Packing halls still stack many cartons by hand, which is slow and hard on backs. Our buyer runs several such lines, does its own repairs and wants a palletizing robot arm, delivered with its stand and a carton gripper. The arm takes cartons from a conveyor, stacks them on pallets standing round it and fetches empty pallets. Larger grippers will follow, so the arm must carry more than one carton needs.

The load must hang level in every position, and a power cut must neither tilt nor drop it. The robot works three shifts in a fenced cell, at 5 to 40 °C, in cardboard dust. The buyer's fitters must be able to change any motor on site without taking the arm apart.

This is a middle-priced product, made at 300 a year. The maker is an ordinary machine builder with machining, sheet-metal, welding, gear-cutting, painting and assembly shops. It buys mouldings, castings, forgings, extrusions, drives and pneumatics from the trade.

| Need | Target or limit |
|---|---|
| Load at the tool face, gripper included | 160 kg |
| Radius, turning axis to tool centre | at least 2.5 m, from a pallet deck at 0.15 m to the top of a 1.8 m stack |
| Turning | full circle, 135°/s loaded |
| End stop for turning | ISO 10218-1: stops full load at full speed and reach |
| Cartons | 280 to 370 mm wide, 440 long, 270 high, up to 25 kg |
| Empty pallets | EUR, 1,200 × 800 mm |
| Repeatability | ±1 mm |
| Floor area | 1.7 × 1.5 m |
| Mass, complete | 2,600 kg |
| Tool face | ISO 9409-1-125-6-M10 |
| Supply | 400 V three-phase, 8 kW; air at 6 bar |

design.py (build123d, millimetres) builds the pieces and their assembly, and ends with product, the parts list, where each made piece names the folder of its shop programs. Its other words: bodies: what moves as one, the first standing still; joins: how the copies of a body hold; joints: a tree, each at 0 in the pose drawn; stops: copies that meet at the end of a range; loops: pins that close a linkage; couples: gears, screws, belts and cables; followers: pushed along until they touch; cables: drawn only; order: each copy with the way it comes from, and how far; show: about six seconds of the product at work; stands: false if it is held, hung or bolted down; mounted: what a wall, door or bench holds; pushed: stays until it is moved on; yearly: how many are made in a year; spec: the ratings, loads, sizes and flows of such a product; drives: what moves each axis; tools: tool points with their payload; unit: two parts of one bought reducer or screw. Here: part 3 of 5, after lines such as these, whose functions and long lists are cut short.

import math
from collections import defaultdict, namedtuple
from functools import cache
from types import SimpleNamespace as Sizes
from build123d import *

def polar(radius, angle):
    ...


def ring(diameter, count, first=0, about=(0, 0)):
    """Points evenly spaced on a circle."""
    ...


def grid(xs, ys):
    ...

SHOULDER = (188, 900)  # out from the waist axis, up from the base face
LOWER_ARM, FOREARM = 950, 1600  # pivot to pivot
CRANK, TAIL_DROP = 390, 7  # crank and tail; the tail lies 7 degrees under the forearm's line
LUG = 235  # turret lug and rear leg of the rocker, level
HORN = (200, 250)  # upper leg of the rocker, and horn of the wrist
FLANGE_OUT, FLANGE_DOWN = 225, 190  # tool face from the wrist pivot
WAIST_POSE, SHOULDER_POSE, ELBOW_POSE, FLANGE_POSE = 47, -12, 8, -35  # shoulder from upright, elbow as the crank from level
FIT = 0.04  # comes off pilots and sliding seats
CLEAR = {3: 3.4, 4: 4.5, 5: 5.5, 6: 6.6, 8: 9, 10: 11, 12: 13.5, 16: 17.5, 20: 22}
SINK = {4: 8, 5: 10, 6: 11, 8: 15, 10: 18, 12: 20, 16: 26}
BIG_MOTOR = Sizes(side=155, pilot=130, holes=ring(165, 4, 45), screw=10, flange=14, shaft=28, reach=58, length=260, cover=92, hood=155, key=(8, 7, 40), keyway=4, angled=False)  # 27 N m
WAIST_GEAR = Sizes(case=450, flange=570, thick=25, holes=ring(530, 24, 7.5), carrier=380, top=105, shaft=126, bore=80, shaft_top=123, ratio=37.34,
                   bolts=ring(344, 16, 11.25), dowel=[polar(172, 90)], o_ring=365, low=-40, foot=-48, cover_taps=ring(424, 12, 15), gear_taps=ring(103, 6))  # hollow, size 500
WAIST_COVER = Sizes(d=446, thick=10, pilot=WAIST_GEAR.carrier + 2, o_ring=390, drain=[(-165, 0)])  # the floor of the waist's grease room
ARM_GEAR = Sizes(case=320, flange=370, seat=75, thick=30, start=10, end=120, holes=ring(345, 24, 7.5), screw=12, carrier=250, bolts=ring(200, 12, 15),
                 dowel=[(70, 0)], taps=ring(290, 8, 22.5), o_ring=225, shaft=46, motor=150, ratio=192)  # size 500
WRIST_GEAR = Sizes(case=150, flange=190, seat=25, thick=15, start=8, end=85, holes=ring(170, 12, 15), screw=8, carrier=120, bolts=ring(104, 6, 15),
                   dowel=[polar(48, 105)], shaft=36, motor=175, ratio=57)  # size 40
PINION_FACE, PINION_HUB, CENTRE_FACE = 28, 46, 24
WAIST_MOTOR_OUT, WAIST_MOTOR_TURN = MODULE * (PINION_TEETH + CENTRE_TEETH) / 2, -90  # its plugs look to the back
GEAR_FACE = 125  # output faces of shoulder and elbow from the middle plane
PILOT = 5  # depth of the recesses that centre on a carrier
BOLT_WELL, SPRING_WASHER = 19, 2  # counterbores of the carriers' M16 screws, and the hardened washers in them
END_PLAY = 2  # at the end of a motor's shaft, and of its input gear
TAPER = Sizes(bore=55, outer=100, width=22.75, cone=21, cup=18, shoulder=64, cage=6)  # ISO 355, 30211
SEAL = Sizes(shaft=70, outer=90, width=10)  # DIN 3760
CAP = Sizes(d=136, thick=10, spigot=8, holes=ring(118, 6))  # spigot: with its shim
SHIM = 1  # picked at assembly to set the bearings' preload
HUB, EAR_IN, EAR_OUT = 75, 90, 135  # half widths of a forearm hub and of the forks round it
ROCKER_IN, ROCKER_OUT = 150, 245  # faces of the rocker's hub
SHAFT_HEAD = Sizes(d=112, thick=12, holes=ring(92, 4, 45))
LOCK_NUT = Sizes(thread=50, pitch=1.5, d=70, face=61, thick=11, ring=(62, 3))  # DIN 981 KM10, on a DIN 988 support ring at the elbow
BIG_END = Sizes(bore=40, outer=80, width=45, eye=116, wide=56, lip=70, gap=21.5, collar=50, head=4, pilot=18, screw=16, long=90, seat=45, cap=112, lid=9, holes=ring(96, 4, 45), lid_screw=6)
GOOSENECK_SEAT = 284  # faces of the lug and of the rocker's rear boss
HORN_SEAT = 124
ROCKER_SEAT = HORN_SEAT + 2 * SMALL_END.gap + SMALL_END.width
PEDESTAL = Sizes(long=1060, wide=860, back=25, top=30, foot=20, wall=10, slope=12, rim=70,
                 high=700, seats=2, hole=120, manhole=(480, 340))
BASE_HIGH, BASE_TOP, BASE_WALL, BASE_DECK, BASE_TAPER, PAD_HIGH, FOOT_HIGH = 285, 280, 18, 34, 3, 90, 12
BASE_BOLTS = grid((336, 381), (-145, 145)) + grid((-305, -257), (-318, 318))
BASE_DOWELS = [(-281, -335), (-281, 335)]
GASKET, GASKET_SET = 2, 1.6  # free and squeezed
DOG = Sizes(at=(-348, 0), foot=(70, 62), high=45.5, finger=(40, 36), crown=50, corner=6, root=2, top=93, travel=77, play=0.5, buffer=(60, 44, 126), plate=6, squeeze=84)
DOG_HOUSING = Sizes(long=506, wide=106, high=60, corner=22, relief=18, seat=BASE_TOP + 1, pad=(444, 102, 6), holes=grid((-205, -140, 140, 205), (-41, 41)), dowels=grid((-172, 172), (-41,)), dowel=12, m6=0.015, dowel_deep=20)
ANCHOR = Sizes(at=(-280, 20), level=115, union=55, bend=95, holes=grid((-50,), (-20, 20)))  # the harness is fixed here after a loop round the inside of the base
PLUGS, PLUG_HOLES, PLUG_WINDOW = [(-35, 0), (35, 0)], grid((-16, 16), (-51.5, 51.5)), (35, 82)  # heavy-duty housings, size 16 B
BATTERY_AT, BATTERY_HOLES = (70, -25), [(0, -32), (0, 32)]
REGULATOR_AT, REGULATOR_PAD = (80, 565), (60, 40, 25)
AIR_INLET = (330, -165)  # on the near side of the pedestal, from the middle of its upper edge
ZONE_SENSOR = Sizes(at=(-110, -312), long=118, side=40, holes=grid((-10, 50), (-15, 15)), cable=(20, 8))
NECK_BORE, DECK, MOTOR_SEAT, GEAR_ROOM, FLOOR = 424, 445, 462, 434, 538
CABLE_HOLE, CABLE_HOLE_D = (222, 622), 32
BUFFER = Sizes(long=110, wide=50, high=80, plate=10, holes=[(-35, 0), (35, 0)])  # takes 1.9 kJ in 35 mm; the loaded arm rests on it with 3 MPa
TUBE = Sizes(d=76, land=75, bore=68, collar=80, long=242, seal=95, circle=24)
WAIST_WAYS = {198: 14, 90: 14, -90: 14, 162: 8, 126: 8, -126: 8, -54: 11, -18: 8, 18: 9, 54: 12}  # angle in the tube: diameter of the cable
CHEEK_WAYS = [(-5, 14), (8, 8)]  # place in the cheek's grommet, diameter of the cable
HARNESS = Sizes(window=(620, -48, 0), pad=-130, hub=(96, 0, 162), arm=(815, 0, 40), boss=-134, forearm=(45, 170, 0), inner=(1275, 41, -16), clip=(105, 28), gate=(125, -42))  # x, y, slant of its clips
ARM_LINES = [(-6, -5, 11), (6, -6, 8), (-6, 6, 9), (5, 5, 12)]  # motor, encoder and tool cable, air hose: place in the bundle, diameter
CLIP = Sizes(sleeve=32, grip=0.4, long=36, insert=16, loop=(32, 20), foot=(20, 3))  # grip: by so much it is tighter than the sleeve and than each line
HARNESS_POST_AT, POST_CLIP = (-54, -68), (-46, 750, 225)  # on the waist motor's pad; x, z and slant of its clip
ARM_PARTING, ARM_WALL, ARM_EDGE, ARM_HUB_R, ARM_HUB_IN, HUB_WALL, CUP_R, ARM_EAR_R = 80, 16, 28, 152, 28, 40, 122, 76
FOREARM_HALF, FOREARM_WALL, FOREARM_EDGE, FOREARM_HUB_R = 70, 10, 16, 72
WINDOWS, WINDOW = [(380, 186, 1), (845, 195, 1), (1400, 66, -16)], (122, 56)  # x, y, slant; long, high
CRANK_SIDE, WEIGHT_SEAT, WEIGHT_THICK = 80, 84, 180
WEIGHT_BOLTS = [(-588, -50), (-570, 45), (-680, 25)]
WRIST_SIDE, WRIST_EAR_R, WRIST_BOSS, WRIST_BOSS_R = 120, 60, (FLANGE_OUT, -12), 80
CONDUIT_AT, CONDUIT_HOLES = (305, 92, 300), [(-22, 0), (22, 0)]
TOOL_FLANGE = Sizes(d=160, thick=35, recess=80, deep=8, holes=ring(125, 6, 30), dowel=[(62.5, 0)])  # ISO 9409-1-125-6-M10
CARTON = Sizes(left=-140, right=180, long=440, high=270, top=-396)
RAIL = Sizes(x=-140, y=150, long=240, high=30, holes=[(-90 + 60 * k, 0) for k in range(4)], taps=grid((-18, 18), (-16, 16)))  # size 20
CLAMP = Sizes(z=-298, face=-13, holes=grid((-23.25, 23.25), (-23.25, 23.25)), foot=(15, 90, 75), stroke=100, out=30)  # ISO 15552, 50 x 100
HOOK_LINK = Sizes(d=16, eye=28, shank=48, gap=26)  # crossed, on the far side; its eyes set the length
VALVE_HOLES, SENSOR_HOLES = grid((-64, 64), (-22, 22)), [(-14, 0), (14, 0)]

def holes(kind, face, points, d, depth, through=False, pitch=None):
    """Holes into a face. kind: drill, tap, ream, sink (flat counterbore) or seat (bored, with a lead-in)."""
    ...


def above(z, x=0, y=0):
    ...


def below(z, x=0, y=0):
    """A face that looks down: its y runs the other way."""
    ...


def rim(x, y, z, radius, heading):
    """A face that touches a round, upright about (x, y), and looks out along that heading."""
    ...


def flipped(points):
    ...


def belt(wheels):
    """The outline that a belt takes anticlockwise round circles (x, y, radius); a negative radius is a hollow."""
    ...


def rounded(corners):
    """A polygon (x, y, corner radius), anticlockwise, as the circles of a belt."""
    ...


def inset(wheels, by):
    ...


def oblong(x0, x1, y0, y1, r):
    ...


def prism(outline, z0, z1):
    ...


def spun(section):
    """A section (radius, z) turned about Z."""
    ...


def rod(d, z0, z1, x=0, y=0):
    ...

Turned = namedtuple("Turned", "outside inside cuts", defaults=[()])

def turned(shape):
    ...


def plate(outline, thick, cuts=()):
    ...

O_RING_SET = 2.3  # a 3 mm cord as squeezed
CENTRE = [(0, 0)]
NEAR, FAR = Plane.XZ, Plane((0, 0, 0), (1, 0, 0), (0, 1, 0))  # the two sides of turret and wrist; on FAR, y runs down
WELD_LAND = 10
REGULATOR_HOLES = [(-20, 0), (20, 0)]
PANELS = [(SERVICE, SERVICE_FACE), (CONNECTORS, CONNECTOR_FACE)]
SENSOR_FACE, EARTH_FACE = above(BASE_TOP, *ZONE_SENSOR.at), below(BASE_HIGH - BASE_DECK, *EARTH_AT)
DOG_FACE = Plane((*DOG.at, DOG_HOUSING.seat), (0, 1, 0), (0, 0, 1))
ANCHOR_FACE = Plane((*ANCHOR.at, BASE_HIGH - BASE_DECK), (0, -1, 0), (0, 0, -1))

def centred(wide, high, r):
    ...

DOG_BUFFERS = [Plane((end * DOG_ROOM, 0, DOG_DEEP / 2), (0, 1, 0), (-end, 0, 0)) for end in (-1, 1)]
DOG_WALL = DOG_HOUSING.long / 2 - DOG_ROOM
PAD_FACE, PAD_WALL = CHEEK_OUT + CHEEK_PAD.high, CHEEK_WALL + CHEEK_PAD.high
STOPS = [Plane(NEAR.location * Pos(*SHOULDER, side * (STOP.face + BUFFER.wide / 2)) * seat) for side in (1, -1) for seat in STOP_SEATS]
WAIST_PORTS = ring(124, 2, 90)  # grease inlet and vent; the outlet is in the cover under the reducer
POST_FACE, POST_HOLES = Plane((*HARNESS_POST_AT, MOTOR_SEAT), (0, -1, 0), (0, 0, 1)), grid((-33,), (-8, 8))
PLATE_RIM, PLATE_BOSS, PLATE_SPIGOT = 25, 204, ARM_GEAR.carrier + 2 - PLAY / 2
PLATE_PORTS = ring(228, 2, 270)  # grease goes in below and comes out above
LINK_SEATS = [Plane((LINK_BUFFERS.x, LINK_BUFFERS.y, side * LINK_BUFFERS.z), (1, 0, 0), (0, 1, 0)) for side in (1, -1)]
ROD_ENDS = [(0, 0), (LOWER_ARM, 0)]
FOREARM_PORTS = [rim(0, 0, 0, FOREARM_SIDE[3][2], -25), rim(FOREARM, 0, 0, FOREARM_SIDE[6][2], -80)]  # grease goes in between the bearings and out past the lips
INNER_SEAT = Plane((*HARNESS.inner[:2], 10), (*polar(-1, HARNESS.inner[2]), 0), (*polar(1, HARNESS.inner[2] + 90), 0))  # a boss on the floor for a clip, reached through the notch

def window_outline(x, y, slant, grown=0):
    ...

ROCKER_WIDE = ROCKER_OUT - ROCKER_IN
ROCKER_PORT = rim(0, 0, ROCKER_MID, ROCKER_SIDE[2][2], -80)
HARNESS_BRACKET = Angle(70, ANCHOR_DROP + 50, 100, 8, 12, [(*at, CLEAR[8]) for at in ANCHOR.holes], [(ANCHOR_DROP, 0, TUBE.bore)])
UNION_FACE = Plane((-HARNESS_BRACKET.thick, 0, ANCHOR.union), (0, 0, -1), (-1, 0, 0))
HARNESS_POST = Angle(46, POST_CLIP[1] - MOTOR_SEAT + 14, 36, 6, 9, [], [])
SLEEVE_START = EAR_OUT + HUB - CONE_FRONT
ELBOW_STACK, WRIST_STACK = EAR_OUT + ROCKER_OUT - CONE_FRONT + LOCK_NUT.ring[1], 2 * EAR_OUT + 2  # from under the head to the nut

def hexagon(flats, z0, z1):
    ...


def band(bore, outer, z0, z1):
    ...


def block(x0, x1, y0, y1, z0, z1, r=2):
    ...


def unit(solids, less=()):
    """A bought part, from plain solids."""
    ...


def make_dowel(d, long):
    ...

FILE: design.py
def make_pull_dowel():  # tapped at the top for a slide hammer
    long = DOG_HOUSING.dowel_deep + DOG_HOUSING.high
    return unit(make_dowel(DOG_HOUSING.dowel + DOG_HOUSING.m6, long), [rod(6, long - 12, long)])


def make_diamond_pin(d, long, play=0):  # its upper half is relieved along Y, toward the round dowel or the pilot
    x, y = 11 * d / 16, 7 * d / 16
    pin = turned(Turned([(d, 0, long / 2), (d - play, long / 2, long)], [(0, 0, long)])) if play else make_dowel(d, long)
    return unit(pin, [rod(1.5 * d, long / 2, long) - prism(Face(Wire.make_polygon([(x, 0), (0, y), (-x, 0), (0, -y)])), long / 2, long)])


def make_nut(thread, flats, thick):
    return unit(hexagon(flats, 0, thick), [rod(thread, 0, thick)])


def make_lock_nut():
    bore, r = LOCK_NUT.thread / 2, LOCK_NUT.d / 2
    return unit(spun([(bore, 0), (LOCK_NUT.face / 2, 0), (r, 3), (r, LOCK_NUT.thick), (bore, LOCK_NUT.thick)]), [Rot(0, 0, 90 * k) * block(32.5, 40, -3, 3, 0, LOCK_NUT.thick, 0.5) for k in range(4)])


def make_slot_nut():
    return unit(Plane.YZ * prism(Face(Wire.make_polygon([(-3.9, 1.5), (-3.9, 0), (-6.9, 0), (-6.9, -3), (-4, -6), (4, -6), (6.9, -3), (6.9, 0), (3.9, 0), (3.9, 1.5)])), -11, 11), [rod(8, -6, 1.5)])


def make_o_ring(bore, cord):
    with BuildPart() as seal:
        Torus((bore + cord) / 2, cord / 2)
    return seal.part


def o_ring_groove(bore, face, way=-1):
    return band(bore - 1, bore + 7.2, *sorted((face, face + O_RING_SET * way)))


def make_key(motor, tight=0):
    wide, high, long = motor.key
    return unit(prism(belt([(end * (long - wide) / 2, 0, (wide - tight) / 2) for end in (-1, 1)]), 0, high))


def make_grease_nipple():
    return unit([rod(10, -5.5, 0), hexagon(11, 0, 3), spun([(0, 3), (3, 3), (2.4, 6), (3.25, 8), (2, 10.5), (0, 10.5)])])


def make_screw_plug():
    return unit([rod(10, -8, 0), rod(14, 0, 3)], [hexagon(5, -2, 3)])


def make_rod_eye():  # its shank along +X
    half = HOOK_CYLINDER.eye / 2
    return unit([rod(HOOK_LINK.eye, -half, half), Plane.YZ * rod(10, 10, HOOK_LINK.shank)], [rod(10.02, -half, half)])


def make_flanged_bush():
    return unit([band(20.06, 23.04, -15, 0), band(20.06, 30, 0, 1.5)])


RACE_ANGLE, ROLLER_LEAN, CONE_APEX, ROLLER_AT, ROLLERS = 14.93, 13.15, -154.25, 170.34, 20  # of a 30211


def make_taper_cup():
    race = lambda z: 0.05 + (z - CONE_APEX) * math.tan(math.radians(RACE_ANGLE))
    return unit(spun([(race(0), 0), (TAPER.outer / 2 - 1, 0), (TAPER.outer / 2, 1), (TAPER.outer / 2, TAPER.cup), (race(TAPER.cup), TAPER.cup)]))


def make_taper_cone():
    half, long, front = math.radians(RACE_ANGLE - ROLLER_LEAN), 14, TAPER.width - TAPER.cone
    race = lambda z: 0.2 + (z - CONE_APEX) * math.tan(math.radians(ROLLER_LEAN) - half)
    with BuildPart() as cone:
        add(spun([(TAPER.bore / 2, front), (race(4.5) + 1.2, front), (race(4.5) + 1.2, 4.5), (race(4.5), 4.5), (race(19), 19), (race(19) + 3.5, 19), (race(19) + 3.5, TAPER.width), (TAPER.bore / 2, TAPER.width)]))
        with Locations(*[Rot(0, 0, 360 * k / ROLLERS) * Pos(0, 0, CONE_APEX) * Rot(0, ROLLER_LEAN, 0) * Pos(0, 0, ROLLER_AT) for k in range(ROLLERS)]):
            Cone((ROLLER_AT - long / 2) * math.tan(half), (ROLLER_AT + long / 2) * math.tan(half), long)
    return cone.part


def make_lip_seal(shaft_d, outer, w):
    r = shaft_d / 2 - 0.15  # the lip grips
    h = outer / 2 - r
    case = [(0.93, 0), (1, 0.1), (1, 0.9), (0.93, 1), (0.72, 1), (0.72, 0.28)]
    lip = [(0.3, 0.28), (0.36, 0.8), (0.3, 0.95), (0.23, 0.95), (0, 0.72), (0.2, 0.28), (0.22, 0)]
    return unit(spun([(r + a * h, b * w) for a, b in case] + [(r + a * w, b * w) for a, b in lip]))


def double_race(end, play):
    mid, half = (end.bore + end.outer) / 4 + play, end.width / 2
    return [(mid + 2, -half), (mid + 2, 4 - half), (mid - 2, -3), (mid - 2, 3), (mid + 2, half - 4), (mid + 2, half)]


def make_rod_bearing_outer(end):
    return unit(spun([*double_race(end, 0.03), (end.outer / 2, end.width / 2), (end.outer / 2, 1 - end.width / 2), (end.outer / 2 - 1, -end.width / 2)]))


def make_rod_bearing_inner(end):
    return unit(spun([*double_race(end, -0.03), (end.bore / 2 + 1, end.width / 2), (end.bore / 2, end.width / 2 - 1), (end.bore / 2, -end.width / 2)]))


# ---------------------------------------------------------------- bought: servomotors, flange face on z = 0, shaft toward -z
MOTOR_BEARING = Sizes(bore=35, outer=62, width=14)  # 6007


def motor_outline(motor, side, shrink=0):
    """A square with a flute at each corner for the screws."""
    half, flute = side / 2 - 2.5, motor.holes[0][0] - motor.screw - 1
    corner = [(half, flute - 10, 6), (flute, flute, 8), (flute - 10, half, 6)]
    corners = [(*tuple(Vector(x, y).rotate(Axis.Z, 90 * k))[:2], r) for k in range(4) for x, y, r in corner]
    return belt(inset(rounded(corners), shrink))


def motor_stations(motor):
    """Diameter of the stator pack, end of the case, and the two bearings."""
    end = motor.length - motor.cover
    return motor.side - 33, end, (3, end - 3 - MOTOR_BEARING.width)


def key_place(motor):
    return Plane((motor.shaft / 2 - motor.keyway, 0, 5 - motor.reach + motor.key[2] / 2), (0, 0, 1), (1, 0, 0)).location


def make_motor_case(motor):
    pack, end, bearings = motor_stations(motor)
    half = motor.side / 2
    return unit([block(-half, half, -half, half, 0, motor.flange, 22), prism(motor_outline(motor, motor.side), motor.flange, end), rod(motor.pilot - FIT, -3.5, 0)],
                [rod(pack, 20, end - 20), rod(MOTOR_BEARING.bore + 1, -3.5, end), o_ring_groove(motor.pilot + 4, 0, 1), *[rod(CLEAR[motor.screw], 0, motor.flange, *at) for at in motor.holes],
                 *[rod(MOTOR_BEARING.outer, z, z + MOTOR_BEARING.width) for z in bearings]])


def make_motor_stator(motor):
    pack, end, _ = motor_stations(motor)
    return unit([band(pack - 46, pack, 38, end - 38), band(pack - 38, pack - 8, 23, end - 23)])


def make_motor_rotor(motor):
    pack, end, _ = motor_stations(motor)
    return unit([rod(motor.shaft - 0.02, -motor.reach, -4), rod(MOTOR_BEARING.bore, -4, end), rod(42, 17, end - 17), rod(pack - 48, 38, end - 38), rod(24, end, end + 40), rod(10, end + 40, end + 62)],
                [key_place(motor) * make_key(motor, 0.03), rod(8, -motor.reach, 24 - motor.reach)])


def make_motor_bearing(inner):
    mid, wide = (MOTOR_BEARING.bore + MOTOR_BEARING.outer) / 4 + (-0.03 if inner else 0.03), MOTOR_BEARING.width
    rim = (MOTOR_BEARING.bore if inner else MOTOR_BEARING.outer) / 2
    return unit(spun([(rim, 0), (mid, 0), (mid, 4), (mid + 3, 6), (mid + 3, wide - 6), (mid, wide - 4), (mid, wide), (rim, wide)]))


def make_motor_brake(motor):
    pack, end, _ = motor_stations(motor)
    return unit(band(24.2, pack - 10, end, end + 40), [band(pack - 24, pack, end + 7, end + 14)])


def make_motor_encoder(motor):
    _, end, _ = motor_stations(motor)
    return unit(rod(58, end + 40, end + 78), [rod(10.2, end + 40, end + 63)])


PLUG_LONG = 45


def motor_plugs(motor):
    """The keyed plugs on the cover, Z along the cable: power with brake, and encoder."""
    return [Plane((x, -motor.side / 2 - 20 * motor.angled, motor.length - 45), (1, 0, 0), (0, 0, -1) if motor.angled else (0, -1, 0)).location for x in (17, -17)]


def make_motor_cover(motor):
    _, end, _ = motor_stations(motor)
    with BuildPart() as cover:
        extrude(Pos(0, 0, end) * motor_outline(motor, motor.hood, 1), motor.cover, dir=(0, 0, 1))
        fillet(cover.faces().sort_by(Axis.Z)[-1].edges(), 4)
        add(prism(motor_outline(motor, motor.hood, 4), end, motor.length - 4), mode=Mode.SUBTRACT)
        add([rod(8, motor.length - 1, motor.length + 2, *at) for at in ring(motor.side - 42, 4, 45)])
        for plug, size in zip(motor_plugs(motor), (23, 17)):
            add(Plane.XZ * rod(size + 7, motor.hood / 2 - 5, motor.side / 2 + 4 + 30 * motor.angled, plug.position.X, plug.position.Z))
            add([plug * rod(size + more, z0, z1) for more, z0, z1 in ((0, 0, 18), (5, 18, 34), (-2, 34, PLUG_LONG))])
    return cover.part


# ---------------------------------------------------------------- bought: cycloidal reducers, output face on z = 0
def waisted_drum(r, z0, z1, play, step=8):
    """Between carrier and case: two angular main bearings with the pin ring between them."""
    a, b = z0 + 0.3 * (z1 - z0), z1 - 0.22 * (z1 - z0)
    return [(r + play, z0), (r + play, a), (r - step + play, a + step), (r - step + play, b - step), (r + play, b), (r + play, z1)]


WRIST_DRAIN = rim(0, 0, WRIST_GEAR.seat + WRIST_GEAR.thick / 2, WRIST_GEAR.flange / 2, 90)  # on the far side


def make_reducer_case(gear):
    drum = waisted_drum(gear.carrier / 2, 0, gear.end - 8, 0.1)
    less = [spun([(0, 0), *drum, (0, gear.end - 8)]), rod(gear.carrier + 2, gear.end - 8, gear.end), rod(gear.carrier + 20, gear.start, gear.start + SEAL.width)]
    less += [rod(CLEAR[gear.screw], gear.seat, gear.seat + gear.thick, *at) for at in gear.holes]
    if gear is ARM_GEAR:
        less += [o_ring_groove(260, gear.end), *[rod(10, gear.end - 20, gear.end, *at) for at in gear.taps]]
    else:
        less += [o_ring_groove(gear.case + 2, gear.seat + gear.thick), WRIST_DRAIN * rod(10, -10, 0), WRIST_DRAIN * rod(6, (gear.carrier - gear.flange) / 2 - 3, -10)]
    return unit([rod(gear.case - FIT, gear.start, gear.end), rod(gear.flange, gear.seat, gear.seat + gear.thick)], less)


def make_reducer_carrier(gear):
    top = gear.end - 8
    less = [rod(gear.shaft + 0.4, 20, top), rod(gear.shaft + 12.4, 39.8, 54.2), rod(10, 0, 10, *gear.dowel[0]), *([o_ring_groove(gear.o_ring, 0, 1)] if gear is ARM_GEAR else [])]
    for at in gear.bolts:
        less += [rod(CLEAR[16], 0, top, *at), rod(SINK[16], top - BOLT_WELL, top, *at)] if gear is ARM_GEAR else [rod(10, 0, 20, *at)]
    drum = waisted_drum(gear.carrier / 2, 0, top, -FIT / 2)
    return unit(spun([(0, 0), (drum[0][0] - 1, 0), (drum[0][0], 1), *drum[1:], (0, top)]), less)


def make_reducer_input(gear, motor):  # located by its own bearing in the carrier
    top, floor = gear.motor - 6, gear.motor - motor.reach - END_PLAY
    keyway = block(0, motor.shaft / 2 - motor.keyway + motor.key[1] + 0.3, -motor.key[0] / 2, motor.key[0] / 2, floor, top, 0.1)
    return unit([rod(gear.shaft, 20 + END_PLAY, top), rod(gear.shaft + 12, 40, 54)], [rod(motor.shaft, floor, top), keyway])


def waist_drum(play):
    return [(r, WAIST_GEAR.low + WAIST_GEAR.top - z) for r, z in waisted_drum(WAIST_GEAR.carrier / 2, WAIST_GEAR.low, WAIST_GEAR.top, play, 4)]


def make_waist_case():  # its flange stands on z = 0
    gear = WAIST_GEAR
    under = [rod(WAIST_COVER.pilot, gear.foot, gear.low), o_ring_groove(WAIST_COVER.o_ring, gear.foot, 1), *[rod(8, gear.foot, gear.foot + 16, *at) for at in gear.cover_taps]]
    return unit([rod(gear.case - FIT, gear.foot, 95), rod(gear.flange, 0, gear.thick)],
                [spun([(0, gear.top), *waist_drum(0.1), (0, gear.low)]), rod(gear.carrier + 20, 95 - SEAL.width, 95), *under, *[rod(CLEAR[12], 0, gear.thick, *at) for at in gear.holes]])


def make_waist_carrier():  # its screws pass through it from below, inside its O-ring
    gear = WAIST_GEAR
    return unit(spun([(0, gear.top), *waist_drum(-FIT / 2), (0, gear.low)]),
                [rod(gear.shaft + 0.4, gear.low, gear.top), rod(gear.shaft + 24.4, 19.8, 50.2), o_ring_groove(gear.o_ring, gear.top), rod(10, gear.top - 10, gear.top, *gear.dowel[0]),
                 *[rod(d, gear.low, top, *at) for at in gear.bolts for d, top in ((CLEAR[16], gear.top), (SINK[16], gear.low + BOLT_WELL))]])


def make_waist_input():
    gear = WAIST_GEAR
    return unit([band(gear.bore, gear.shaft - FIT, gear.low, gear.shaft_top - 1), band(gear.bore, gear.shaft - 2, gear.shaft_top - 1, gear.shaft_top), band(gear.bore, gear.shaft + 24, 20, 50)],
                [rod(8, gear.shaft_top - 18, gear.shaft_top, *at) for at in gear.gear_taps])


# ---------------------------------------------------------------- bought: connectors, air and gripper parts
PLUG_FACE = 29


def mating_pins(insert, half, play=0):
    """What that half of a connector pushes into the other: the contacts if it is the male one, and the socket's coding pin."""
    span = sorted((PLUG_FACE, PLUG_FACE + (10 if half == "socket" else -10)))
    contacts = [rod(d + play, *span, x, y) for x, y, d in insert.contacts if half == insert.pins]
    return contacts + [rod(4 + play, PLUG_FACE, PLUG_FACE + 16, *insert.code)] * (half == "socket")


def make_socket(insert):
    return unit([block(-22, 22, -57, 57, 0, 4, 5), block(-21.5, 21.5, -46.5, 46.5, 4, PLUG_FACE, 5), block(-17, 17, -39, 39, -22, 0, 3), *mating_pins(insert, "socket")],
                [*[rod(CLEAR[4], 0, 4, *at) for at in PLUG_HOLES], *mating_pins(insert, "plug", 0.1)])


HOOD_OUT = 125


def make_plug_hood(insert):
    with BuildPart() as hood:
        add(block(-21.5, 21.5, -46.5, 46.5, PLUG_FACE, 95, 9))
        fillet(hood.faces().sort_by(Axis.Z)[-1].edges(), 8)
        add([hexagon(30, 95, 103), rod(28, 103, 110), hexagon(30, 110, 120), rod(26, 120, HOOD_OUT)])  # gland
        levers = [block(x - 2, x + 2, y - 9, y + 9, 12, 48, 1) for x, y in grid((-23.5, 23.5), (-24, 24))]
        add(levers + mating_pins(insert, "plug"))
        add(mating_pins(insert, "socket", 0.1), mode=Mode.SUBTRACT)
    return hood.part


ELBOW_MOUTH = (0, 32, 24)


def make_air_elbow():
    _, up, out = ELBOW_MOUTH
    return unit([hexagon(24, 0, 8), rod(20, -22, 0), rod(21, 8, out + 12), Plane.XZ * rod(19, -up, 0, 0, out)], [rod(12, -22, out + 7), Plane.XZ * rod(11.9, -up, 0, 0, out)])


def make_zone_sensor():
    half, side = ZONE_SENSOR.long / 2, ZONE_SENSOR.side
    return unit([block(-half, side - half, -side / 2, side / 2, 0, side, 4), block(side - half - 4, half, -side / 2 + 0.5, side / 2 - 0.5, 0, 30, 3), block(-3, 43, -17, 17, 30, side - 2)],
                [*[rod(CLEAR[5], 0, 30, *at) for at in ZONE_SENSOR.holes], rod(10, 0, 6, *ZONE_SENSOR.cable)])


def make_stop_buffer():
    return unit(prism(centred(BUFFER.long, BUFFER.wide, 6), BUFFER.plate, BUFFER.high), [rod(SINK[8], BUFFER.plate, BUFFER.high, *at) for at in BUFFER.holes])


def make_buffer_plate():
    return plate(centred(BUFFER.long, BUFFER.wide, 6), BUFFER.plate, holes("drill", above(BUFFER.plate), BUFFER.holes, CLEAR[8], BUFFER.plate, True))


def make_waist_buffer():
    wide, high, long = DOG.buffer
    return unit(prism(centred(wide, high, 4), DOG.plate, long))

def make_waist_buffer_plate():
    return plate(centred(*DOG.buffer[:2], 4), DOG.plate, holes("tap", above(DOG.plate), CENTRE, 6, DOG.plate, True))


def make_earth_lug():
    return unit([rod(12, 0, 1), block(0, 13, -2.4, 2.4, 0, 1, 0.1), Plane.YZ * rod(5.6, 12.2, 18.4, 0, 2.9)], [rod(6.4, 0, 1), Plane.YZ * rod(3.6, 12.2, 18.4, 0, 2.9)])


def make_waist_grommet(flange=1):  # flange: the side on which it lies
    return unit([rod(TUBE.bore + 0.3, *sorted((0, -16 * flange))), rod(TUBE.collar - 2, *sorted((0, 5 * flange)))], [rod(d, -16, 16, *polar(TUBE.circle, angle)) for angle, d in WAIST_WAYS.items()])


def make_tube_grommet():  # a rounded mouth for the cable tube's lower end
    with BuildPart() as grommet:
        add([band(TUBE.bore - 4, TUBE.bore + 0.3, -16, 0), band(TUBE.bore - 4, TUBE.collar, 0, 7)])
        fillet(grommet.edges().group_by(Axis.Z)[-1].sort_by(SortBy.RADIUS)[0], 6)
    return grommet.part


def make_cheek_grommet():
    return unit([rod(CABLE_HOLE_D + 0.3, -PAD_WALL - 1, 0), rod(CABLE_HOLE_D + 6, 0, 3)], [rod(d, -PAD_WALL - 1, 3, x) for x, d in CHEEK_WAYS])


def make_window_grommet():
    ring_of = lambda grown, z0, z1: prism(window_outline(0, 0, 0, grown), z0, z1)
    return unit([ring_of(0.15, -FOREARM_WALL - 2, 0), ring_of(4, 0, 2)], [ring_of(-3, -FOREARM_WALL - 2, 2)])


def make_harness_clip():  # its screw draws it shut on its insert and on the end of the sleeve at either side
    (y, z), (wide, thick), half = CLIP.loop, CLIP.foot, CLIP.long / 2
    return unit([block(-wide / 2, wide / 2, -y, wide / 2, 0, thick), Plane.YZ * rod(2 * z - 3, -half, half, -y, z)], [Plane.YZ * rod(CLIP.sleeve - CLIP.grip, -half, half, -y, z), rod(CLEAR[6], 0, thick)])


def make_harness_insert():  # split rubber, as squeezed; the lines run along X
    half = CLIP.insert / 2
    return unit(Plane.YZ * rod(CLIP.sleeve - CLIP.grip, -half, half), [Plane.YZ * rod(d - CLIP.grip, -half, half, left, up) for left, up, d in ARM_LINES])


def make_push_button():  # its cap lies under the rim, so that a knock opens no brake
    return unit([rod(17, 0, 2), band(12, 17, 2, 7), rod(10, 2, 5), rod(12, -16, 0), block(-3, 3, -1, 1, -21, -16, 0.5)])


def make_battery():
    return unit([block(-17, 17, -38, 38, 0, 2, 4), block(-17, 17, -26, 26, 2, 22, 4)], [rod(CLEAR[4], 0, 2, *at) for at in BATTERY_HOLES])


def make_regulator():  # its back on z = 0, y up
    upright = Plane((0, 0, 38), (1, 0, 0), (0, 1, 0))
    return unit([block(-30, 30, -20, 20, 0, 4), block(-36, 36, -62, -12, 4, 70, 6), upright * rod(46, -150, -62), upright * rod(14, -168, -150), rod(40, 70, 86, 0, -37),
                 Plane.YZ * rod(20, -58, 58, -37, 38)], [upright * rod(24, -18, -12), upright * rod(30, -22, -18), Plane.YZ * rod(12, -58, 58, -37, 38), *[rod(CLEAR[6], 0, 4, *at) for at in REGULATOR_HOLES]])


def make_regulator_knob():
    return unit(Plane((0, 0, 38), (1, 0, 0), (0, 1, 0)) * spun([(0, -22), (15, -22), (15, -18), (12, -18), (12, 8), (32, 8), (32, 40), (28, 46), (0, 46)]))


def rail_section(play):
    half = [(10 + play, 0), (10 + play, 8), (7.3 + play, 10), (7.3 + play, 12), (10 + play, 14), (10 + play, 17.5 + play)]
    return Face(Wire.make_polygon(half + [(-y, z) for y, z in half[::-1]]))


def make_rail():
    return unit(Plane.YZ * prism(rail_section(0), -RAIL.long / 2, RAIL.long / 2), [cut for at in RAIL.holes for cut in (rod(6, 0, 9, *at), rod(9.5, 9, 18, *at))])


def make_carriage():
    return unit([block(-25.25, 25.25, -22, 22, 4.6, RAIL.high, 0.5), block(-38.75, 38.75, -21, 21, 4.6, RAIL.high - 1.5)],
                [Plane.YZ * prism(rail_section(0.1), -40, 40), *[rod(5, RAIL.high - 7, RAIL.high, *at) for at in RAIL.taps]])


CLAMP_PORTS = [(0, 52, -16.5), (0, 52, -189.5)]  # rod side, cap end


def make_clamp_barrel():  # front face on z = 0, rod toward +z, ports toward +y
    ends = [block(-32.5, 32.5, -32.5, 32.5, z, z + 33, 6) for z in (-33, -206)]
    ports = [Plane.XZ * rod(15, -y, -32, 0, z) for _, y, z in CLAMP_PORTS]
    return unit([*ends, block(-31, 31, -31, 31, -173, -33, 8), rod(40 - FIT, 0, 27), *ports], [rod(50, -173, -33), rod(20.2, -33, 27), *[rod(8, -16, 0, *at) for at in CLAMP.holes]])


def make_clamp_piston():
    return unit([rod(49.8, -172.9, -133.1), rod(20, -133.1, 37), rod(16, 37, 69)])


HOOK_CYLINDER = Sizes(shut=276, eye=14, ports=[(34, 32, 0), (188, 32, 0)])  # bore 32, stroke 100; eye to eye when drawn in


def make_hook_barrel():  # along +X from its rear eye
    half = HOOK_CYLINDER.eye / 2
    return unit([prism(belt([(0, 0, 11), (26, 0, 12)]), -half, half), Plane.YZ * rod(38, 20, 48), Plane.YZ * rod(34, 48, 174), Plane.YZ * rod(38, 174, 202), Plane.YZ * rod(26, 202, 224),
                 *[Plane.XZ * rod(12, -y, -15, x) for x, y, _ in HOOK_CYLINDER.ports]], [rod(10.02, -half, half), Plane.YZ * rod(32, 44, 168), Plane.YZ * rod(12.1, 168, 224)])


def make_hook_piston():  # drawn in
    half, eye = HOOK_CYLINDER.eye / 2, HOOK_CYLINDER.shut
    return unit([Plane.YZ * rod(31.9, 44.1, 67.9), Plane.YZ * rod(12, 67.9, eye - 10), rod(28, -half, half, eye)], [rod(10.02, -half, half, eye)])


VALVE_PORTS = Sizes(air=(-30, -2), signal=(-30, 16), clamp=[(0, -14), (16, -14)], gauge=(38, -15), switch=(38, 0), sensor=(38, 15), long=14)  # fittings and plugs under the terminal


def make_valve_manifold():
    ports = VALVE_PORTS
    fittings = [rod(19, -ports.long, 0, *ports.air), *[rod(14, -ports.long, 0, *at) for at in (ports.signal, *ports.clamp, ports.gauge, ports.switch, ports.sensor)]]
    return unit([block(-71, 71, -30, 30, 0, 6), block(-56, 56, -45, 45, 0, 26), *[block(x - 13, x + 13, -26, 26, 26, 56) for x in (-32, 32)], *fittings], [rod(CLEAR[5], 0, 6, *at) for at in VALVE_HOLES])


def make_valve_coil():
    return unit([block(-13, 13, -14, 14, 26, 56), block(-11, 11, -11, 11, 56, 78, 4), rod(11, 78, 86)])


def make_conduit_socket():
    return unit([prism(belt([(-22, 0, 7), (0, 0, 18), (22, 0, 7), (0, 0.1, 18)]), 0, 4), rod(29.6, -6, 0), rod(33, 4, 30), rod(34, 30, 40)], [rod(26, -6, 40), *[rod(CLEAR[5], 0, 4, *at) for at in CONDUIT_HOLES]])


def sensor_foot(*body):
    return unit([block(-20, 20, -9, 9, 0, 4), *body], [rod(CLEAR[5], 0, 4, *at) for at in SENSOR_HOLES])


def make_pressure_switch():
    return sensor_foot(block(-8, 8, -18, 30, 4, 42, 3), Plane.XZ * rod(15, -62, -30, 0, 24), Plane.XZ * rod(10, -85, -62, 0, 24))


def make_pallet_sensor():
    return sensor_foot(Plane.YZ * prism(oblong(-24, 24, 2, 98, 16), -8.5, 8.5))


GRIP_PORTS = [(0, 28, z) for z in (30, 75)]


def make_grip_regulator():  # its gauge looks along +X
    return sensor_foot(block(-8, 8, -9, 55, 0, 6), block(-20, 20, 45, 85, 0, 100, 5), rod(30, -35, 0, 0, 65), Plane.YZ * rod(52, 20, 44, 72, 92),
                       *[Plane.XZ * rod(14, -45, -y, x, z) for x, y, z in GRIP_PORTS])


DISTRIBUTOR_PORTS = [(0, y, 46) for y in (2, -14, -30, -46)]


def make_air_distributor():
    return sensor_foot(block(-8.5, 8.5, -55, 55, 4, 28), *[rod(15, 28, z, x, y) for x, y, z in DISTRIBUTOR_PORTS])


def make_carton():
    wide = CARTON.right - CARTON.left
    return unit(block(0, wide, 0, CARTON.long, -CARTON.high, 0, 3), [block(4, wide - 4, 4, CARTON.long - 4, 4 - CARTON.high, -4)])


# ---------------------------------------------------------------- where the links stand
def link(at, heading, side=0):
    """X along the link, at that angle above the level; Z toward the near side."""
    dx, dz = polar(1, heading)
    return Plane((at.X, -side, at.Z), (dx, 0, dz), (0, -1, 0)).location


def point(frame, x=0, y=0, z=0):
    return (frame * Pos(x, y, z)).position


def way(frame, x=0, y=0, z=1):
    return [round(v, 6) for v in point(frame, x, y, z) - point(frame)]


OVER, ABOUT = Rot(180, 0, 0), Rot(0, 180, 0)
TURRET_AT = Pos(0, 0, PEDESTAL.high)
BASE_AT = TURRET_AT * Rot(0, 0, -WAIST_POSE)
PEDESTAL_AT = BASE_AT * Pos(-PEDESTAL.back, 0, -PEDESTAL.high)
SERVICE_AT, CONNECTORS_AT = (BASE_AT * face.offset(GASKET_SET).location for _, face in PANELS)
ARM_HEADING, FOREARM_HEADING = 90 - SHOULDER_POSE, -ELBOW_POSE - TAIL_DROP
SHOULDER_AT = link(point(TURRET_AT, SHOULDER[0], 0, SHOULDER[1]), 0)
ARM_AT, CRANK_AT = link(point(SHOULDER_AT), ARM_HEADING), link(point(SHOULDER_AT), -ELBOW_POSE)
ROCKER_AT = link(point(ARM_AT, LOWER_ARM), 0)
FOREARM_AT = link(point(ROCKER_AT), FOREARM_HEADING)
DRIVE_ROD_AT = link(point(CRANK_AT, -CRANK), ARM_HEADING)
GOOSENECK_AT = link(point(SHOULDER_AT, -LUG), ARM_HEADING, GOOSENECK_SEAT + BIG_END.gap + BIG_END.width / 2)
UPPER_ROD_AT = link(point(ROCKER_AT, *HORN), FOREARM_HEADING, (HORN_SEAT + ROCKER_SEAT) / 2)
WRIST_AT = Pos(point(FOREARM_AT, FOREARM))
TOOL_AT = WRIST_AT * Pos(FLANGE_OUT, 0, -FLANGE_DOWN) * Rot(0, 0, FLANGE_POSE)

# ---------------------------------------------------------------- the copies, in the order in which they are fitted
PLACES, BODIES, JOINS, STEPS = defaultdict(list), defaultdict(list), [], [[]]


def place(piece, body, *frames):
    names = [f"{piece}-{len(PLACES[piece]) + k + 1}" for k in range(len(frames))]
    PLACES[piece] += frames
    BODIES[body] += names
    return names


def put(names, toward, travel):
    STEPS[-1].append({"put": names, "from": toward, "travel": travel} if STEPS[-1] else {"put": names})
    return list(names)


def fit(piece, body, frames, travel, toward=None):
    """Copies that come in along their own Z, unless another way is given."""
    frames = frames if isinstance(frames, list) else [frames]
    return put(place(piece, body, *frames), toward or way(frames[0]), travel)


def spread(frame, points, z=0):
    return [frame * Pos(x, y, z) for x, y in points]


def screws(size, body, frame, points, z=0):
    return fit(f"Screw {size}", body, spread(frame, points, z), int(size.split("x")[1]) + 40)


def thread_in(piece, body, frame, *path):
    """A copy that has to be led round others; the path runs from its place outward."""
    STEPS[-1].append({"put": place(piece, body, frame), "path": list(path)})


def join(names, others, how):
    JOINS.extend([a, b, how] for a, b in zip(names, others * len(names) if len(others) == 1 else others))


def aside():
    STEPS.append([])


def bring(group, toward, travel, first=None):
    """What was built aside comes in; first: a short move at its place, off a seat."""
    steps = STEPS.pop()
    move = {"path": [first, [travel * v for v in toward]]} if first else {"from": toward, "travel": travel}
    STEPS[-1] += [{"group": group, "steps": steps}, {"put": ["@" + group], **move}]


UP, DOWN, TO_NEAR, TO_FAR = [0, 0, 1], [0, 0, -1], [0, -1, 0], [0, 1, 0]


def servo(name, motor, body, rotor, frame, turn=0):
    """A motor as delivered, with its key and the O-ring of its flange; turn: of its case, for the plugs."""
    bearings = spread(frame, CENTRE, motor_stations(motor)[2][0]) + spread(frame, CENTRE, motor_stations(motor)[2][1])
    names = [n for part in ("case", "stator", "brake", "encoder", "cover") for n in place(f"{name} {part}", body, frame * Rot(0, 0, turn))]
    shaft_copy = place(f"{name} rotor", rotor, frame)
    put(names + shaft_copy + place(f"{name} bearing outer ring", body, *bearings) + place(f"{name} bearing inner ring", rotor, *bearings), UP, 0)
    join(fit(f"{name} key", rotor, frame * key_place(motor), 90), shaft_copy, "press")
    fit(f"{name} O-ring", body, frame * Pos(0, 0, O_RING_SET / 2) * OVER, 80)


def reducer(name, gear, body, output, rotor, case_at, carrier_at, input_at, toward):
    seal = case_at * (Pos(0, 0, 95) * OVER if gear is WAIST_GEAR else Pos(0, 0, gear.start))
    carrier = place(f"{name} carrier", output, carrier_at)
    put(place(f"{name} case", body, case_at) + place(f"{name} seal", body, seal) + carrier + place(f"{name} input", rotor, input_at), toward, 220)
    return carrier


def clocking_pin(body, face, points, host, travel):
    """A diamond pin, pressed half into a face: the pilot in the middle centres the mate, and the pin's lands only set its angle."""
    (x, y), = points
    join(fit("Diamond pin 10x20", body, face * Pos(x, y, -10) * Rot(0, 0, math.degrees(math.atan2(y, x)) - 90), travel), host, "press")


def hub_bearings(body, shaft_body, frame, half, spacer, blind=False):
    """Two opposed taper roller bearings between two caps; frame lies in the middle of the hub."""
    low, high = frame * OVER * Pos(0, 0, half), frame * Pos(0, 0, half)
    seal_cap(body, low)
    fit("Bearing shim", body, low * Pos(0, 0, SHIM - CAP.spigot) * OVER, 2 * half + 20)
    fit("Taper bearing cup", body, low * Pos(0, 0, -CAP.spigot) * OVER, 2 * half + 20)
    fit("Taper bearing cone", shaft_body, low * Pos(0, 0, -CAP.spigot) * OVER, 2 * half + 20)
    fit(spacer, shaft_body, frame * Pos(0, 0, CAP.spigot + TAPER.width - half), 2 * half + 20)
    fit("Taper bearing cone", shaft_body, high * Pos(0, 0, -CAP.spigot) * OVER, 90, way(frame))
    fit("Taper bearing cup", body, high * Pos(0, 0, -CAP.spigot) * OVER, 90, way(frame))
    fit("Bearing shim", body, high * Pos(0, 0, -CAP.spigot), 90)
    if not blind:
        seal_cap(body, high)


def seal_cap(body, face):
    aside()
    cap = fit("Seal cap", body, face, 0)
    join(fit("Pivot seal", body, face * Pos(0, 0, CAP.thick - 4 - SEAL.width), 30, way(face, 0, 0, -1)), cap, "press")  # lip outward, to let spent grease by
    bring(cap[0].lower(), way(face), 60)
    screws("M6x16", body, face, CAP.holes, CAP.thick - 6.5)


def grease_fittings(body, inlet, outlet):
    fit("Grease nipple", body, inlet, 40)
    fit("Screw plug", body, outlet, 40)


def buffer(piece, backing, body, frame, toward, travel):
    """A block bonded to a steel plate, as delivered."""
    pad, steel = place(piece, body, frame), place(backing, body, frame)
    put(pad + steel, toward, travel)
    join(pad, steel, "glue")


def stop_buffer(body, frame):
    buffer("Stop buffer", "Buffer plate", body, frame, way(frame), 120)
    fit("Screw M8x22", body, spread(frame, BUFFER.holes, BUFFER.plate), 110)


def harness_clip(body, frame, seat, sense=1, screw="M6x12", travel=50, then=()):
    """A clip on that seat of a link; sense: the way in which the harness runs through it; then: the rest of its way out. Gives its insert's place on the link."""
    grip = Plane(point(seat, 0, -CLIP.loop[0], CLIP.loop[1]), way(seat, sense, 0, 0), UP).location
    path = [way(frame * seat, 0, 0, travel), *then]
    STEPS[-1].append({"put": place("Harness clip", body, frame * seat) + place("Harness insert", body, frame * grip), "path": path})
    thread_in(f"Screw {screw}", body, frame * seat * Pos(0, 0, CLIP.foot[1]), *path)
    return grip


def far_side(x, y, slant, z):
    return Pos(x, y, z) * Rot(0, 0, slant) * OVER


def shaft_nut(body, head, stack):
    fit("Lock nut", body, head * Pos(0, 0, stack), 40)


def rod_bearing(end, body, host, eye, frame):
    size = "Large" if end is BIG_END else "Small"
    outer = place(f"{size} rod bearing outer ring", body, frame)
    put(outer + place(f"{size} rod bearing inner ring", host, frame), way(frame), 70)
    join(outer, eye, "press")


def rod_lid(end, cap, body, frame):
    fit(cap, body, frame * Pos(0, 0, end.wide / 2), 25)
    screws("M6x16" if end is BIG_END else "M5x12", body, frame, end.holes, end.wide / 2 + end.lid - end.lid_screw - 0.5)


def on_host(end, frame):
    return frame * Pos(0, 0, -end.gap - end.width / 2)


def pin_rod(end, pin, host, frame):
    fit(pin, host, on_host(end, frame), 180 if end is BIG_END else 75)
    screws(f"M{end.screw}x{end.long}", host, on_host(end, frame), CENTRE, end.seat)


# pedestal: fillet welds, MAG
foot = fit("Pedestal foot", "base", PEDESTAL_AT, 0)
wall_at = lambda turn, half: PEDESTAL_AT * Rot(0, 0, turn) * Pos(0, WELD_LAND - half, PEDESTAL.high - PEDESTAL.top) * Rot(90 - PEDESTAL.slope, 0, 0) * Pos(0, 0, -PEDESTAL.wall)
ends = fit("Pedestal end", "base", [wall_at(turn, PEDESTAL.long / 2) for turn in (90, 270)], 60, UP)
sides = [fit(f"Pedestal {side} side", "base", wall_at(turn, PEDESTAL.wide / 2), 200)[0] for side, turn in (("near", 0), ("far", 180))]
top = fit("Pedestal top", "base", PEDESTAL_AT * Pos(0, 0, PEDESTAL.high - PEDESTAL.top), 60)
pad_out = PEDESTAL.wide / 2 - WELD_LAND + (PEDESTAL.high - PEDESTAL.top - REGULATOR_AT[1]) * math.tan(math.radians(PEDESTAL.slope)) + REGULATOR_PAD[2]
REGULATOR_FRAME = PEDESTAL_AT * Pos(REGULATOR_AT[0], -pad_out, REGULATOR_AT[1]) * Rot(90, 0, 0)
join(fit("Regulator pad", "base", REGULATOR_FRAME, 200), sides[:1], "weld")
for other in (foot, top):
    join(ends + sides, other, "weld")
for side in sides:
    join(ends, [side], "weld")
put(place("Filter regulator", "base", REGULATOR_FRAME) + place("Regulator knob", "base", REGULATOR_FRAME), way(REGULATOR_FRAME), 200)
screws("M6x16", "base", REGULATOR_FRAME, REGULATOR_HOLES, 4)
AIR_ELBOW_AT = wall_at(0, PEDESTAL.wide / 2) * Pos(*AIR_INLET, PEDESTAL.wall)
fit("Air elbow", "base", AIR_ELBOW_AT, 200)

# base and waist
for piece, frame in zip(("Dowel 16x40", "Diamond pin"), spread(BASE_AT, BASE_DOWELS, -20)):
    join(fit(piece, "base", frame, 40), top, "press")
EARTH_LUG, ZONE_AT, DOG_AT, BRACKET_AT = (BASE_AT * face.location for face in (EARTH_FACE, SENSOR_FACE, DOG_FACE, ANCHOR_FACE))
UNION_AT = BRACKET_AT * UNION_FACE.location
aside()  # on an open stand
base = fit("Base", "base", BASE_AT, 0)
fit("Earth lug", "base", EARTH_LUG, 260)  # on bare metal
screws("M6x12", "base", EARTH_LUG, CENTRE, 1)
bracket = fit("Harness bracket", "base", BRACKET_AT, 260)
screws("M8x20", "base", BRACKET_AT, ANCHOR.holes, HARNESS_BRACKET.thick)
fit("Air elbow", "base", UNION_AT, 60)
join(fit("Anchor grommet", "base", BASE_AT * Plane((*ANCHOR.at, ANCHOR.level), UP, (0, 1, 0)).location, 40, way(BASE_AT, 0, -1, 0)), bracket, "press")
fit("Zone sensor", "base", ZONE_AT, 60)
screws("M5x40", "base", ZONE_AT, ZONE_SENSOR.holes, 30)
WAIST_AT = TURRET_AT * Pos(0, 0, BASE_HIGH)
carrier = reducer("Waist reducer", WAIST_GEAR, "base", "turret", "waist input", BASE_AT * Pos(0, 0, BASE_HIGH), WAIST_AT, WAIST_AT, UP)
screws("M12x55", "base", BASE_AT, WAIST_GEAR.holes, BASE_HIGH + WAIST_GEAR.thick)
fit("Centre gear", "waist input", WAIST_AT * Pos(0, 0, WAIST_GEAR.shaft_top - 3), 30)
screws("M8x25", "waist input", WAIST_AT, WAIST_GEAR.gear_taps, WAIST_GEAR.shaft_top - 3 + CENTRE_FACE - 9)
fit("Waist O-ring", "turret", WAIST_AT * Pos(0, 0, WAIST_GEAR.top - O_RING_SET / 2), 60)
clocking_pin("turret", WAIST_AT * Pos(0, 0, WAIST_GEAR.top), WAIST_GEAR.dowel, carrier, 60)
aside()  # under the press, with a hollow anvil in the gear room
turret = fit("Turret", "turret", TURRET_AT, 0)
join(fit("Cable tube", "turret", TURRET_AT * Pos(0, 0, MOTOR_SEAT), 900), turret, "press")
bring("turret", UP, TUBE.long)
WAIST_WELLS = WAIST_AT * below(WAIST_GEAR.low + BOLT_WELL).location
fit("Spring washer M16", "turret", spread(WAIST_WELLS, WAIST_GEAR.bolts), 60)
screws("M16x160", "turret", WAIST_WELLS, WAIST_GEAR.bolts, SPRING_WASHER)
WAIST_COVER_AT = BASE_AT * Pos(0, 0, BASE_HIGH + WAIST_GEAR.foot)
UNDER_COVER = WAIST_COVER_AT * below(-WAIST_COVER.thick).location
fit("Waist cover O-ring", "base", WAIST_COVER_AT * Pos(0, 0, O_RING_SET / 2) * OVER, 60)
aside()
cover = fit("Waist cover", "base", WAIST_COVER_AT, 0)
join(fit("Tube seal", "base", WAIST_COVER_AT * Pos(0, 0, PILOT - SEAL.width), 30), cover, "press")  # lip toward the grease
fit("Screw plug", "base", spread(UNDER_COVER, WAIST_COVER.drain), 40)  # the drain, behind the service plate
bring("waist cover", DOWN, 260)
screws("M8x20", "base", UNDER_COVER, WAIST_GEAR.cover_taps)
join(fit("Tube grommet", "turret", TURRET_AT * below(MOTOR_SEAT - TUBE.long).location, 40), ["Cable tube-1"], "press")
bring("base", UP, 60)
for piece, z in (("Washer M20", PAD_HIGH - 2), ("Screw M20x120", PAD_HIGH + 1)):
    for x, y in BASE_BOLTS:  # from the side, under the turret
        thread_in(piece, "base", BASE_AT * Pos(x, y, z), [0, 0, 130], way(BASE_AT, 0, math.copysign(500, y), 0) if x < 0 else way(BASE_AT, 500, 0, 0))
aside()
housing = fit("Stop housing", "base", DOG_AT, 0)
for seat_at in (DOG_AT * face.location for face in DOG_BUFFERS):
    buffer("Waist buffer", "Waist buffer plate", "base", seat_at, DOWN, 60)
    screws("M6x20", "base", seat_at * OVER, CENTRE, DOG_WALL)
fit("Stop dog", "stop dog", DOG_AT, 100, DOWN)  # greased
bring("waist stop", way(BASE_AT, -1, 0, 0), 160)  # from the rear, under the turret's skirt
dowels = fit("Pull dowel", "base", spread(DOG_AT, DOG_HOUSING.dowels, -DOG_HOUSING.dowel_deep), 90)
for host in (base, housing):
    join(dowels, host, "press")
screws("M12x65", "base", DOG_AT, DOG_HOUSING.holes, DOG_HOUSING.high - 12.5)
join(fit("Waist grommet", "turret", TURRET_AT * Pos(0, 0, MOTOR_SEAT + 4), 60), ["Cable tube-1"], "press")
for side in (-1, 1):
    join(fit("Cheek grommet", "turret", TURRET_AT * Plane((CABLE_HOLE[0], side * PAD_FACE, CABLE_HOLE[1]), (side, 0, 0), (0, side, 0)).location, 50), turret, "press")
WAIST_MOTOR_AT = TURRET_AT * Pos(WAIST_MOTOR_OUT, 0, MOTOR_SEAT)
aside()
servo("Main motor", BIG_MOTOR, "turret", "waist rotor", WAIST_MOTOR_AT, WAIST_MOTOR_TURN)
fit("Waist pinion", "waist rotor", WAIST_MOTOR_AT * Pos(0, 0, -BIG_MOTOR.reach - 1), 70, DOWN)
fit("Pinion retainer", "waist rotor", WAIST_MOTOR_AT * Pos(0, 0, -BIG_MOTOR.reach - 1) * OVER, 20)
screws("M8x25", "waist rotor", WAIST_MOTOR_AT * OVER, CENTRE, BIG_MOTOR.reach + 5)
bring("waist motor", UP, 760)
fit("Washer M10", "turret", spread(WAIST_MOTOR_AT, BIG_MOTOR.holes, BIG_MOTOR.flange), 70)
screws("M10x30", "turret", WAIST_MOTOR_AT, BIG_MOTOR.holes, BIG_MOTOR.flange + 2)
grease_fittings("turret", *spread(TURRET_AT, WAIST_PORTS, MOTOR_SEAT))
aside()
fit("Harness post", "turret", TURRET_AT * POST_FACE.location, 0)
post_seat = far_side(POST_CLIP[0] - SHOULDER[0], POST_CLIP[1] - SHOULDER[1], POST_CLIP[2], -HARNESS_POST_AT[1] - HARNESS_POST.thick)
TURRET_CLIP = harness_clip("turret", SHOULDER_AT, post_seat, -1, "M6x10")
bring("harness post", UP, 700)
for frame in spread(TURRET_AT * POST_FACE.location, POST_HOLES, HARNESS_POST.thick):
    thread_in("Screw M8x20", "turret", frame, [0, 0, 160], [-400, 0, 0])

# shoulder and elbow drives
for face in STOPS:
    stop_buffer("turret", TURRET_AT * face.location)
NEAR_GEAR, FAR_GEAR = SHOULDER_AT * Pos(0, 0, GEAR_FACE), SHOULDER_AT * ABOUT * Pos(0, 0, GEAR_FACE)
DRIVES = [("crank", "elbow rotor", FAR_GEAR, CRANK_AT * OVER * Pos(0, 0, GEAR_FACE)), ("lower arm", "shoulder rotor", NEAR_GEAR, ARM_AT * Pos(0, 0, GEAR_FACE))]
for output, rotor, case_at, carrier_at in DRIVES:
    carrier = reducer("Arm reducer", ARM_GEAR, "turret", output, rotor, case_at, carrier_at, case_at, way(case_at))
    screws("M12x55", "turret", case_at, ARM_GEAR.holes, ARM_GEAR.seat + ARM_GEAR.thick)
    join(fit("Dowel 10x20", output, spread(carrier_at * OVER, ARM_GEAR.dowel, -10), 40), carrier, "press")
    fit("Carrier O-ring", output, carrier_at * Pos(0, 0, O_RING_SET / 2) * OVER, 30)
thread_in("Crank", "crank", CRANK_AT, [0, -18, 0], [-520, 0, 300])
thread_in("Lower arm", "lower arm", ARM_AT, [0, 18, 0], [0, 0, 450])
for output, rotor, case_at, carrier_at in DRIVES:
    fit("Spring washer M16", output, spread(carrier_at, ARM_GEAR.bolts, ARM_GEAR.end - 8 - BOLT_WELL), 60)
    screws("M16x130", output, carrier_at, ARM_GEAR.bolts, ARM_GEAR.end - 8 - BOLT_WELL + SPRING_WASHER)
    fit("Motor plate O-ring", "turret", case_at * Pos(0, 0, ARM_GEAR.end - O_RING_SET / 2), 60)
    fit("Motor plate", "turret", case_at * Pos(0, 0, ARM_GEAR.end), 60)
    screws("M10x30", "turret", case_at, ARM_GEAR.taps, ARM_GEAR.end + PLATE_RIM - 11)
    grease_fittings("turret", *spread(case_at, PLATE_PORTS, ARM_GEAR.end + PLATE_RIM))
    aside()
    servo("Main motor", BIG_MOTOR, "turret", rotor, case_at * Pos(0, 0, ARM_GEAR.motor))
    bring(f"{output} motor", way(case_at), 100)
    screws("M10x30", "turret", case_at, BIG_MOTOR.holes, ARM_GEAR.motor + BIG_MOTOR.flange)

for face in LINK_SEATS:
    stop_buffer("lower arm", ARM_AT * face.location)
join(fit("Window grommet", "lower arm", ARM_AT * far_side(*HARNESS.window, HARNESS.pad), 40), ["Lower arm-1"], "press")
HUB_CLIP = harness_clip("lower arm", ARM_AT, far_side(*HARNESS.hub, GEAR_FACE - HUB_WALL), -1, travel=70, then=[[500, 0, 0]])  # from the front, between the two hubs
ARM_CLIP = harness_clip("lower arm", ARM_AT, far_side(*HARNESS.arm, HARNESS.boss))

# forearm and rocker; each pair of bearings is shimmed on the bench, clamped on a mandrel that keeps the spacer in line until the shaft pushes it out
aside()
forearm = fit("Forearm", "forearm", FOREARM_AT, 0)
FOREARM_CLIP = harness_clip("forearm", FOREARM_AT, far_side(*HARNESS.forearm, -FOREARM_HALF))
INNER_CLIP = harness_clip("forearm", FOREARM_AT, INNER_SEAT.location, -1, travel=150)
for window in (WINDOWS[0], WINDOWS[-1]):
    join(fit("Window grommet", "forearm", FOREARM_AT * far_side(*window, -FOREARM_HALF), 40), forearm, "press")
for face in FOREARM_PORTS:
    fit("Grease nipple", "forearm", FOREARM_AT * face.location, 30)
hub_bearings("forearm", "lower arm", FOREARM_AT, HUB, "Hub spacer")
hub_bearings("forearm", "wrist", FOREARM_AT * Pos(FOREARM, 0), HUB, "Hub spacer")
bring("forearm", UP, 600)
ELBOW_HEAD = ARM_AT * Pos(LOWER_ARM, 0, -EAR_OUT)
fit("Elbow shaft", "lower arm", ELBOW_HEAD, 420, TO_FAR)
screws("M8x20", "lower arm", ELBOW_HEAD * OVER, SHAFT_HEAD.holes, SHAFT_HEAD.thick - 8.5)
fit("Elbow sleeve", "lower arm", ELBOW_HEAD * Pos(0, 0, SLEEVE_START), 220)
aside()
fit("Rocker", "rocker", ROCKER_AT, 0)
fit("Grease nipple", "rocker", ROCKER_AT * ROCKER_PORT.location, 30)
hub_bearings("rocker", "lower arm", ROCKER_AT * Pos(0, 0, ROCKER_IN + ROCKER_WIDE / 2), ROCKER_WIDE / 2, "Rocker spacer", blind=True)
bring("rocker", TO_NEAR, 160)
fit("Support ring", "lower arm", ELBOW_HEAD * Pos(0, 0, ELBOW_STACK - LOCK_NUT.ring[1]), 40)
shaft_nut("lower arm", ELBOW_HEAD, ELBOW_STACK)
fit("Rocker cap", "rocker", ROCKER_AT * Pos(0, 0, ROCKER_OUT), 50)
screws("M6x16", "rocker", ROCKER_AT, CAP.holes, ROCKER_OUT + CAP.thick - 6.5)

# drive rod and counterweights
aside()
drive_rod = fit("Drive rod", "drive rod", DRIVE_ROD_AT, 0)
for host, eye_at in zip(("crank", "forearm"), spread(DRIVE_ROD_AT, ROD_ENDS)):
    rod_bearing(BIG_END, "drive rod", host, drive_rod, eye_at)
    rod_lid(BIG_END, "Drive rod cap", "drive rod", eye_at)
    fit("Large pin spacer", host, on_host(BIG_END, eye_at), 30, TO_FAR)
bring("drive rod", way(CRANK_AT, *polar(1, 155), 0), 700, [0, -3, 0])
for host, eye_at in zip(("crank", "forearm"), spread(DRIVE_ROD_AT, ROD_ENDS)):
    pin_rod(BIG_END, "Drive rod pin", host, eye_at)
fit("Counterweight", "crank", CRANK_AT * Pos(0, 0, WEIGHT_SEAT), 100)
screws("M20x220", "crank", CRANK_AT, WEIGHT_BOLTS, WEIGHT_SEAT + WEIGHT_THICK)
fit("Counterweight", "crank", CRANK_AT * Pos(0, 0, -WEIGHT_SEAT - WEIGHT_THICK), 100, TO_FAR)
screws("M20x220", "crank", CRANK_AT * OVER, flipped(WEIGHT_BOLTS), WEIGHT_SEAT + WEIGHT_THICK)

# wrist
WRIST_GEAR_AT = WRIST_AT * Pos(FLANGE_OUT, 0, TOOL_FLANGE.thick - FLANGE_DOWN)
WRIST_MOTOR_AT = WRIST_GEAR_AT * Pos(0, 0, WRIST_GEAR.motor) * Rot(0, 0, 180)
COVER_AT = WRIST_AT * NEAR.location * Pos(*WRIST_BOSS, EAR_OUT)
aside()
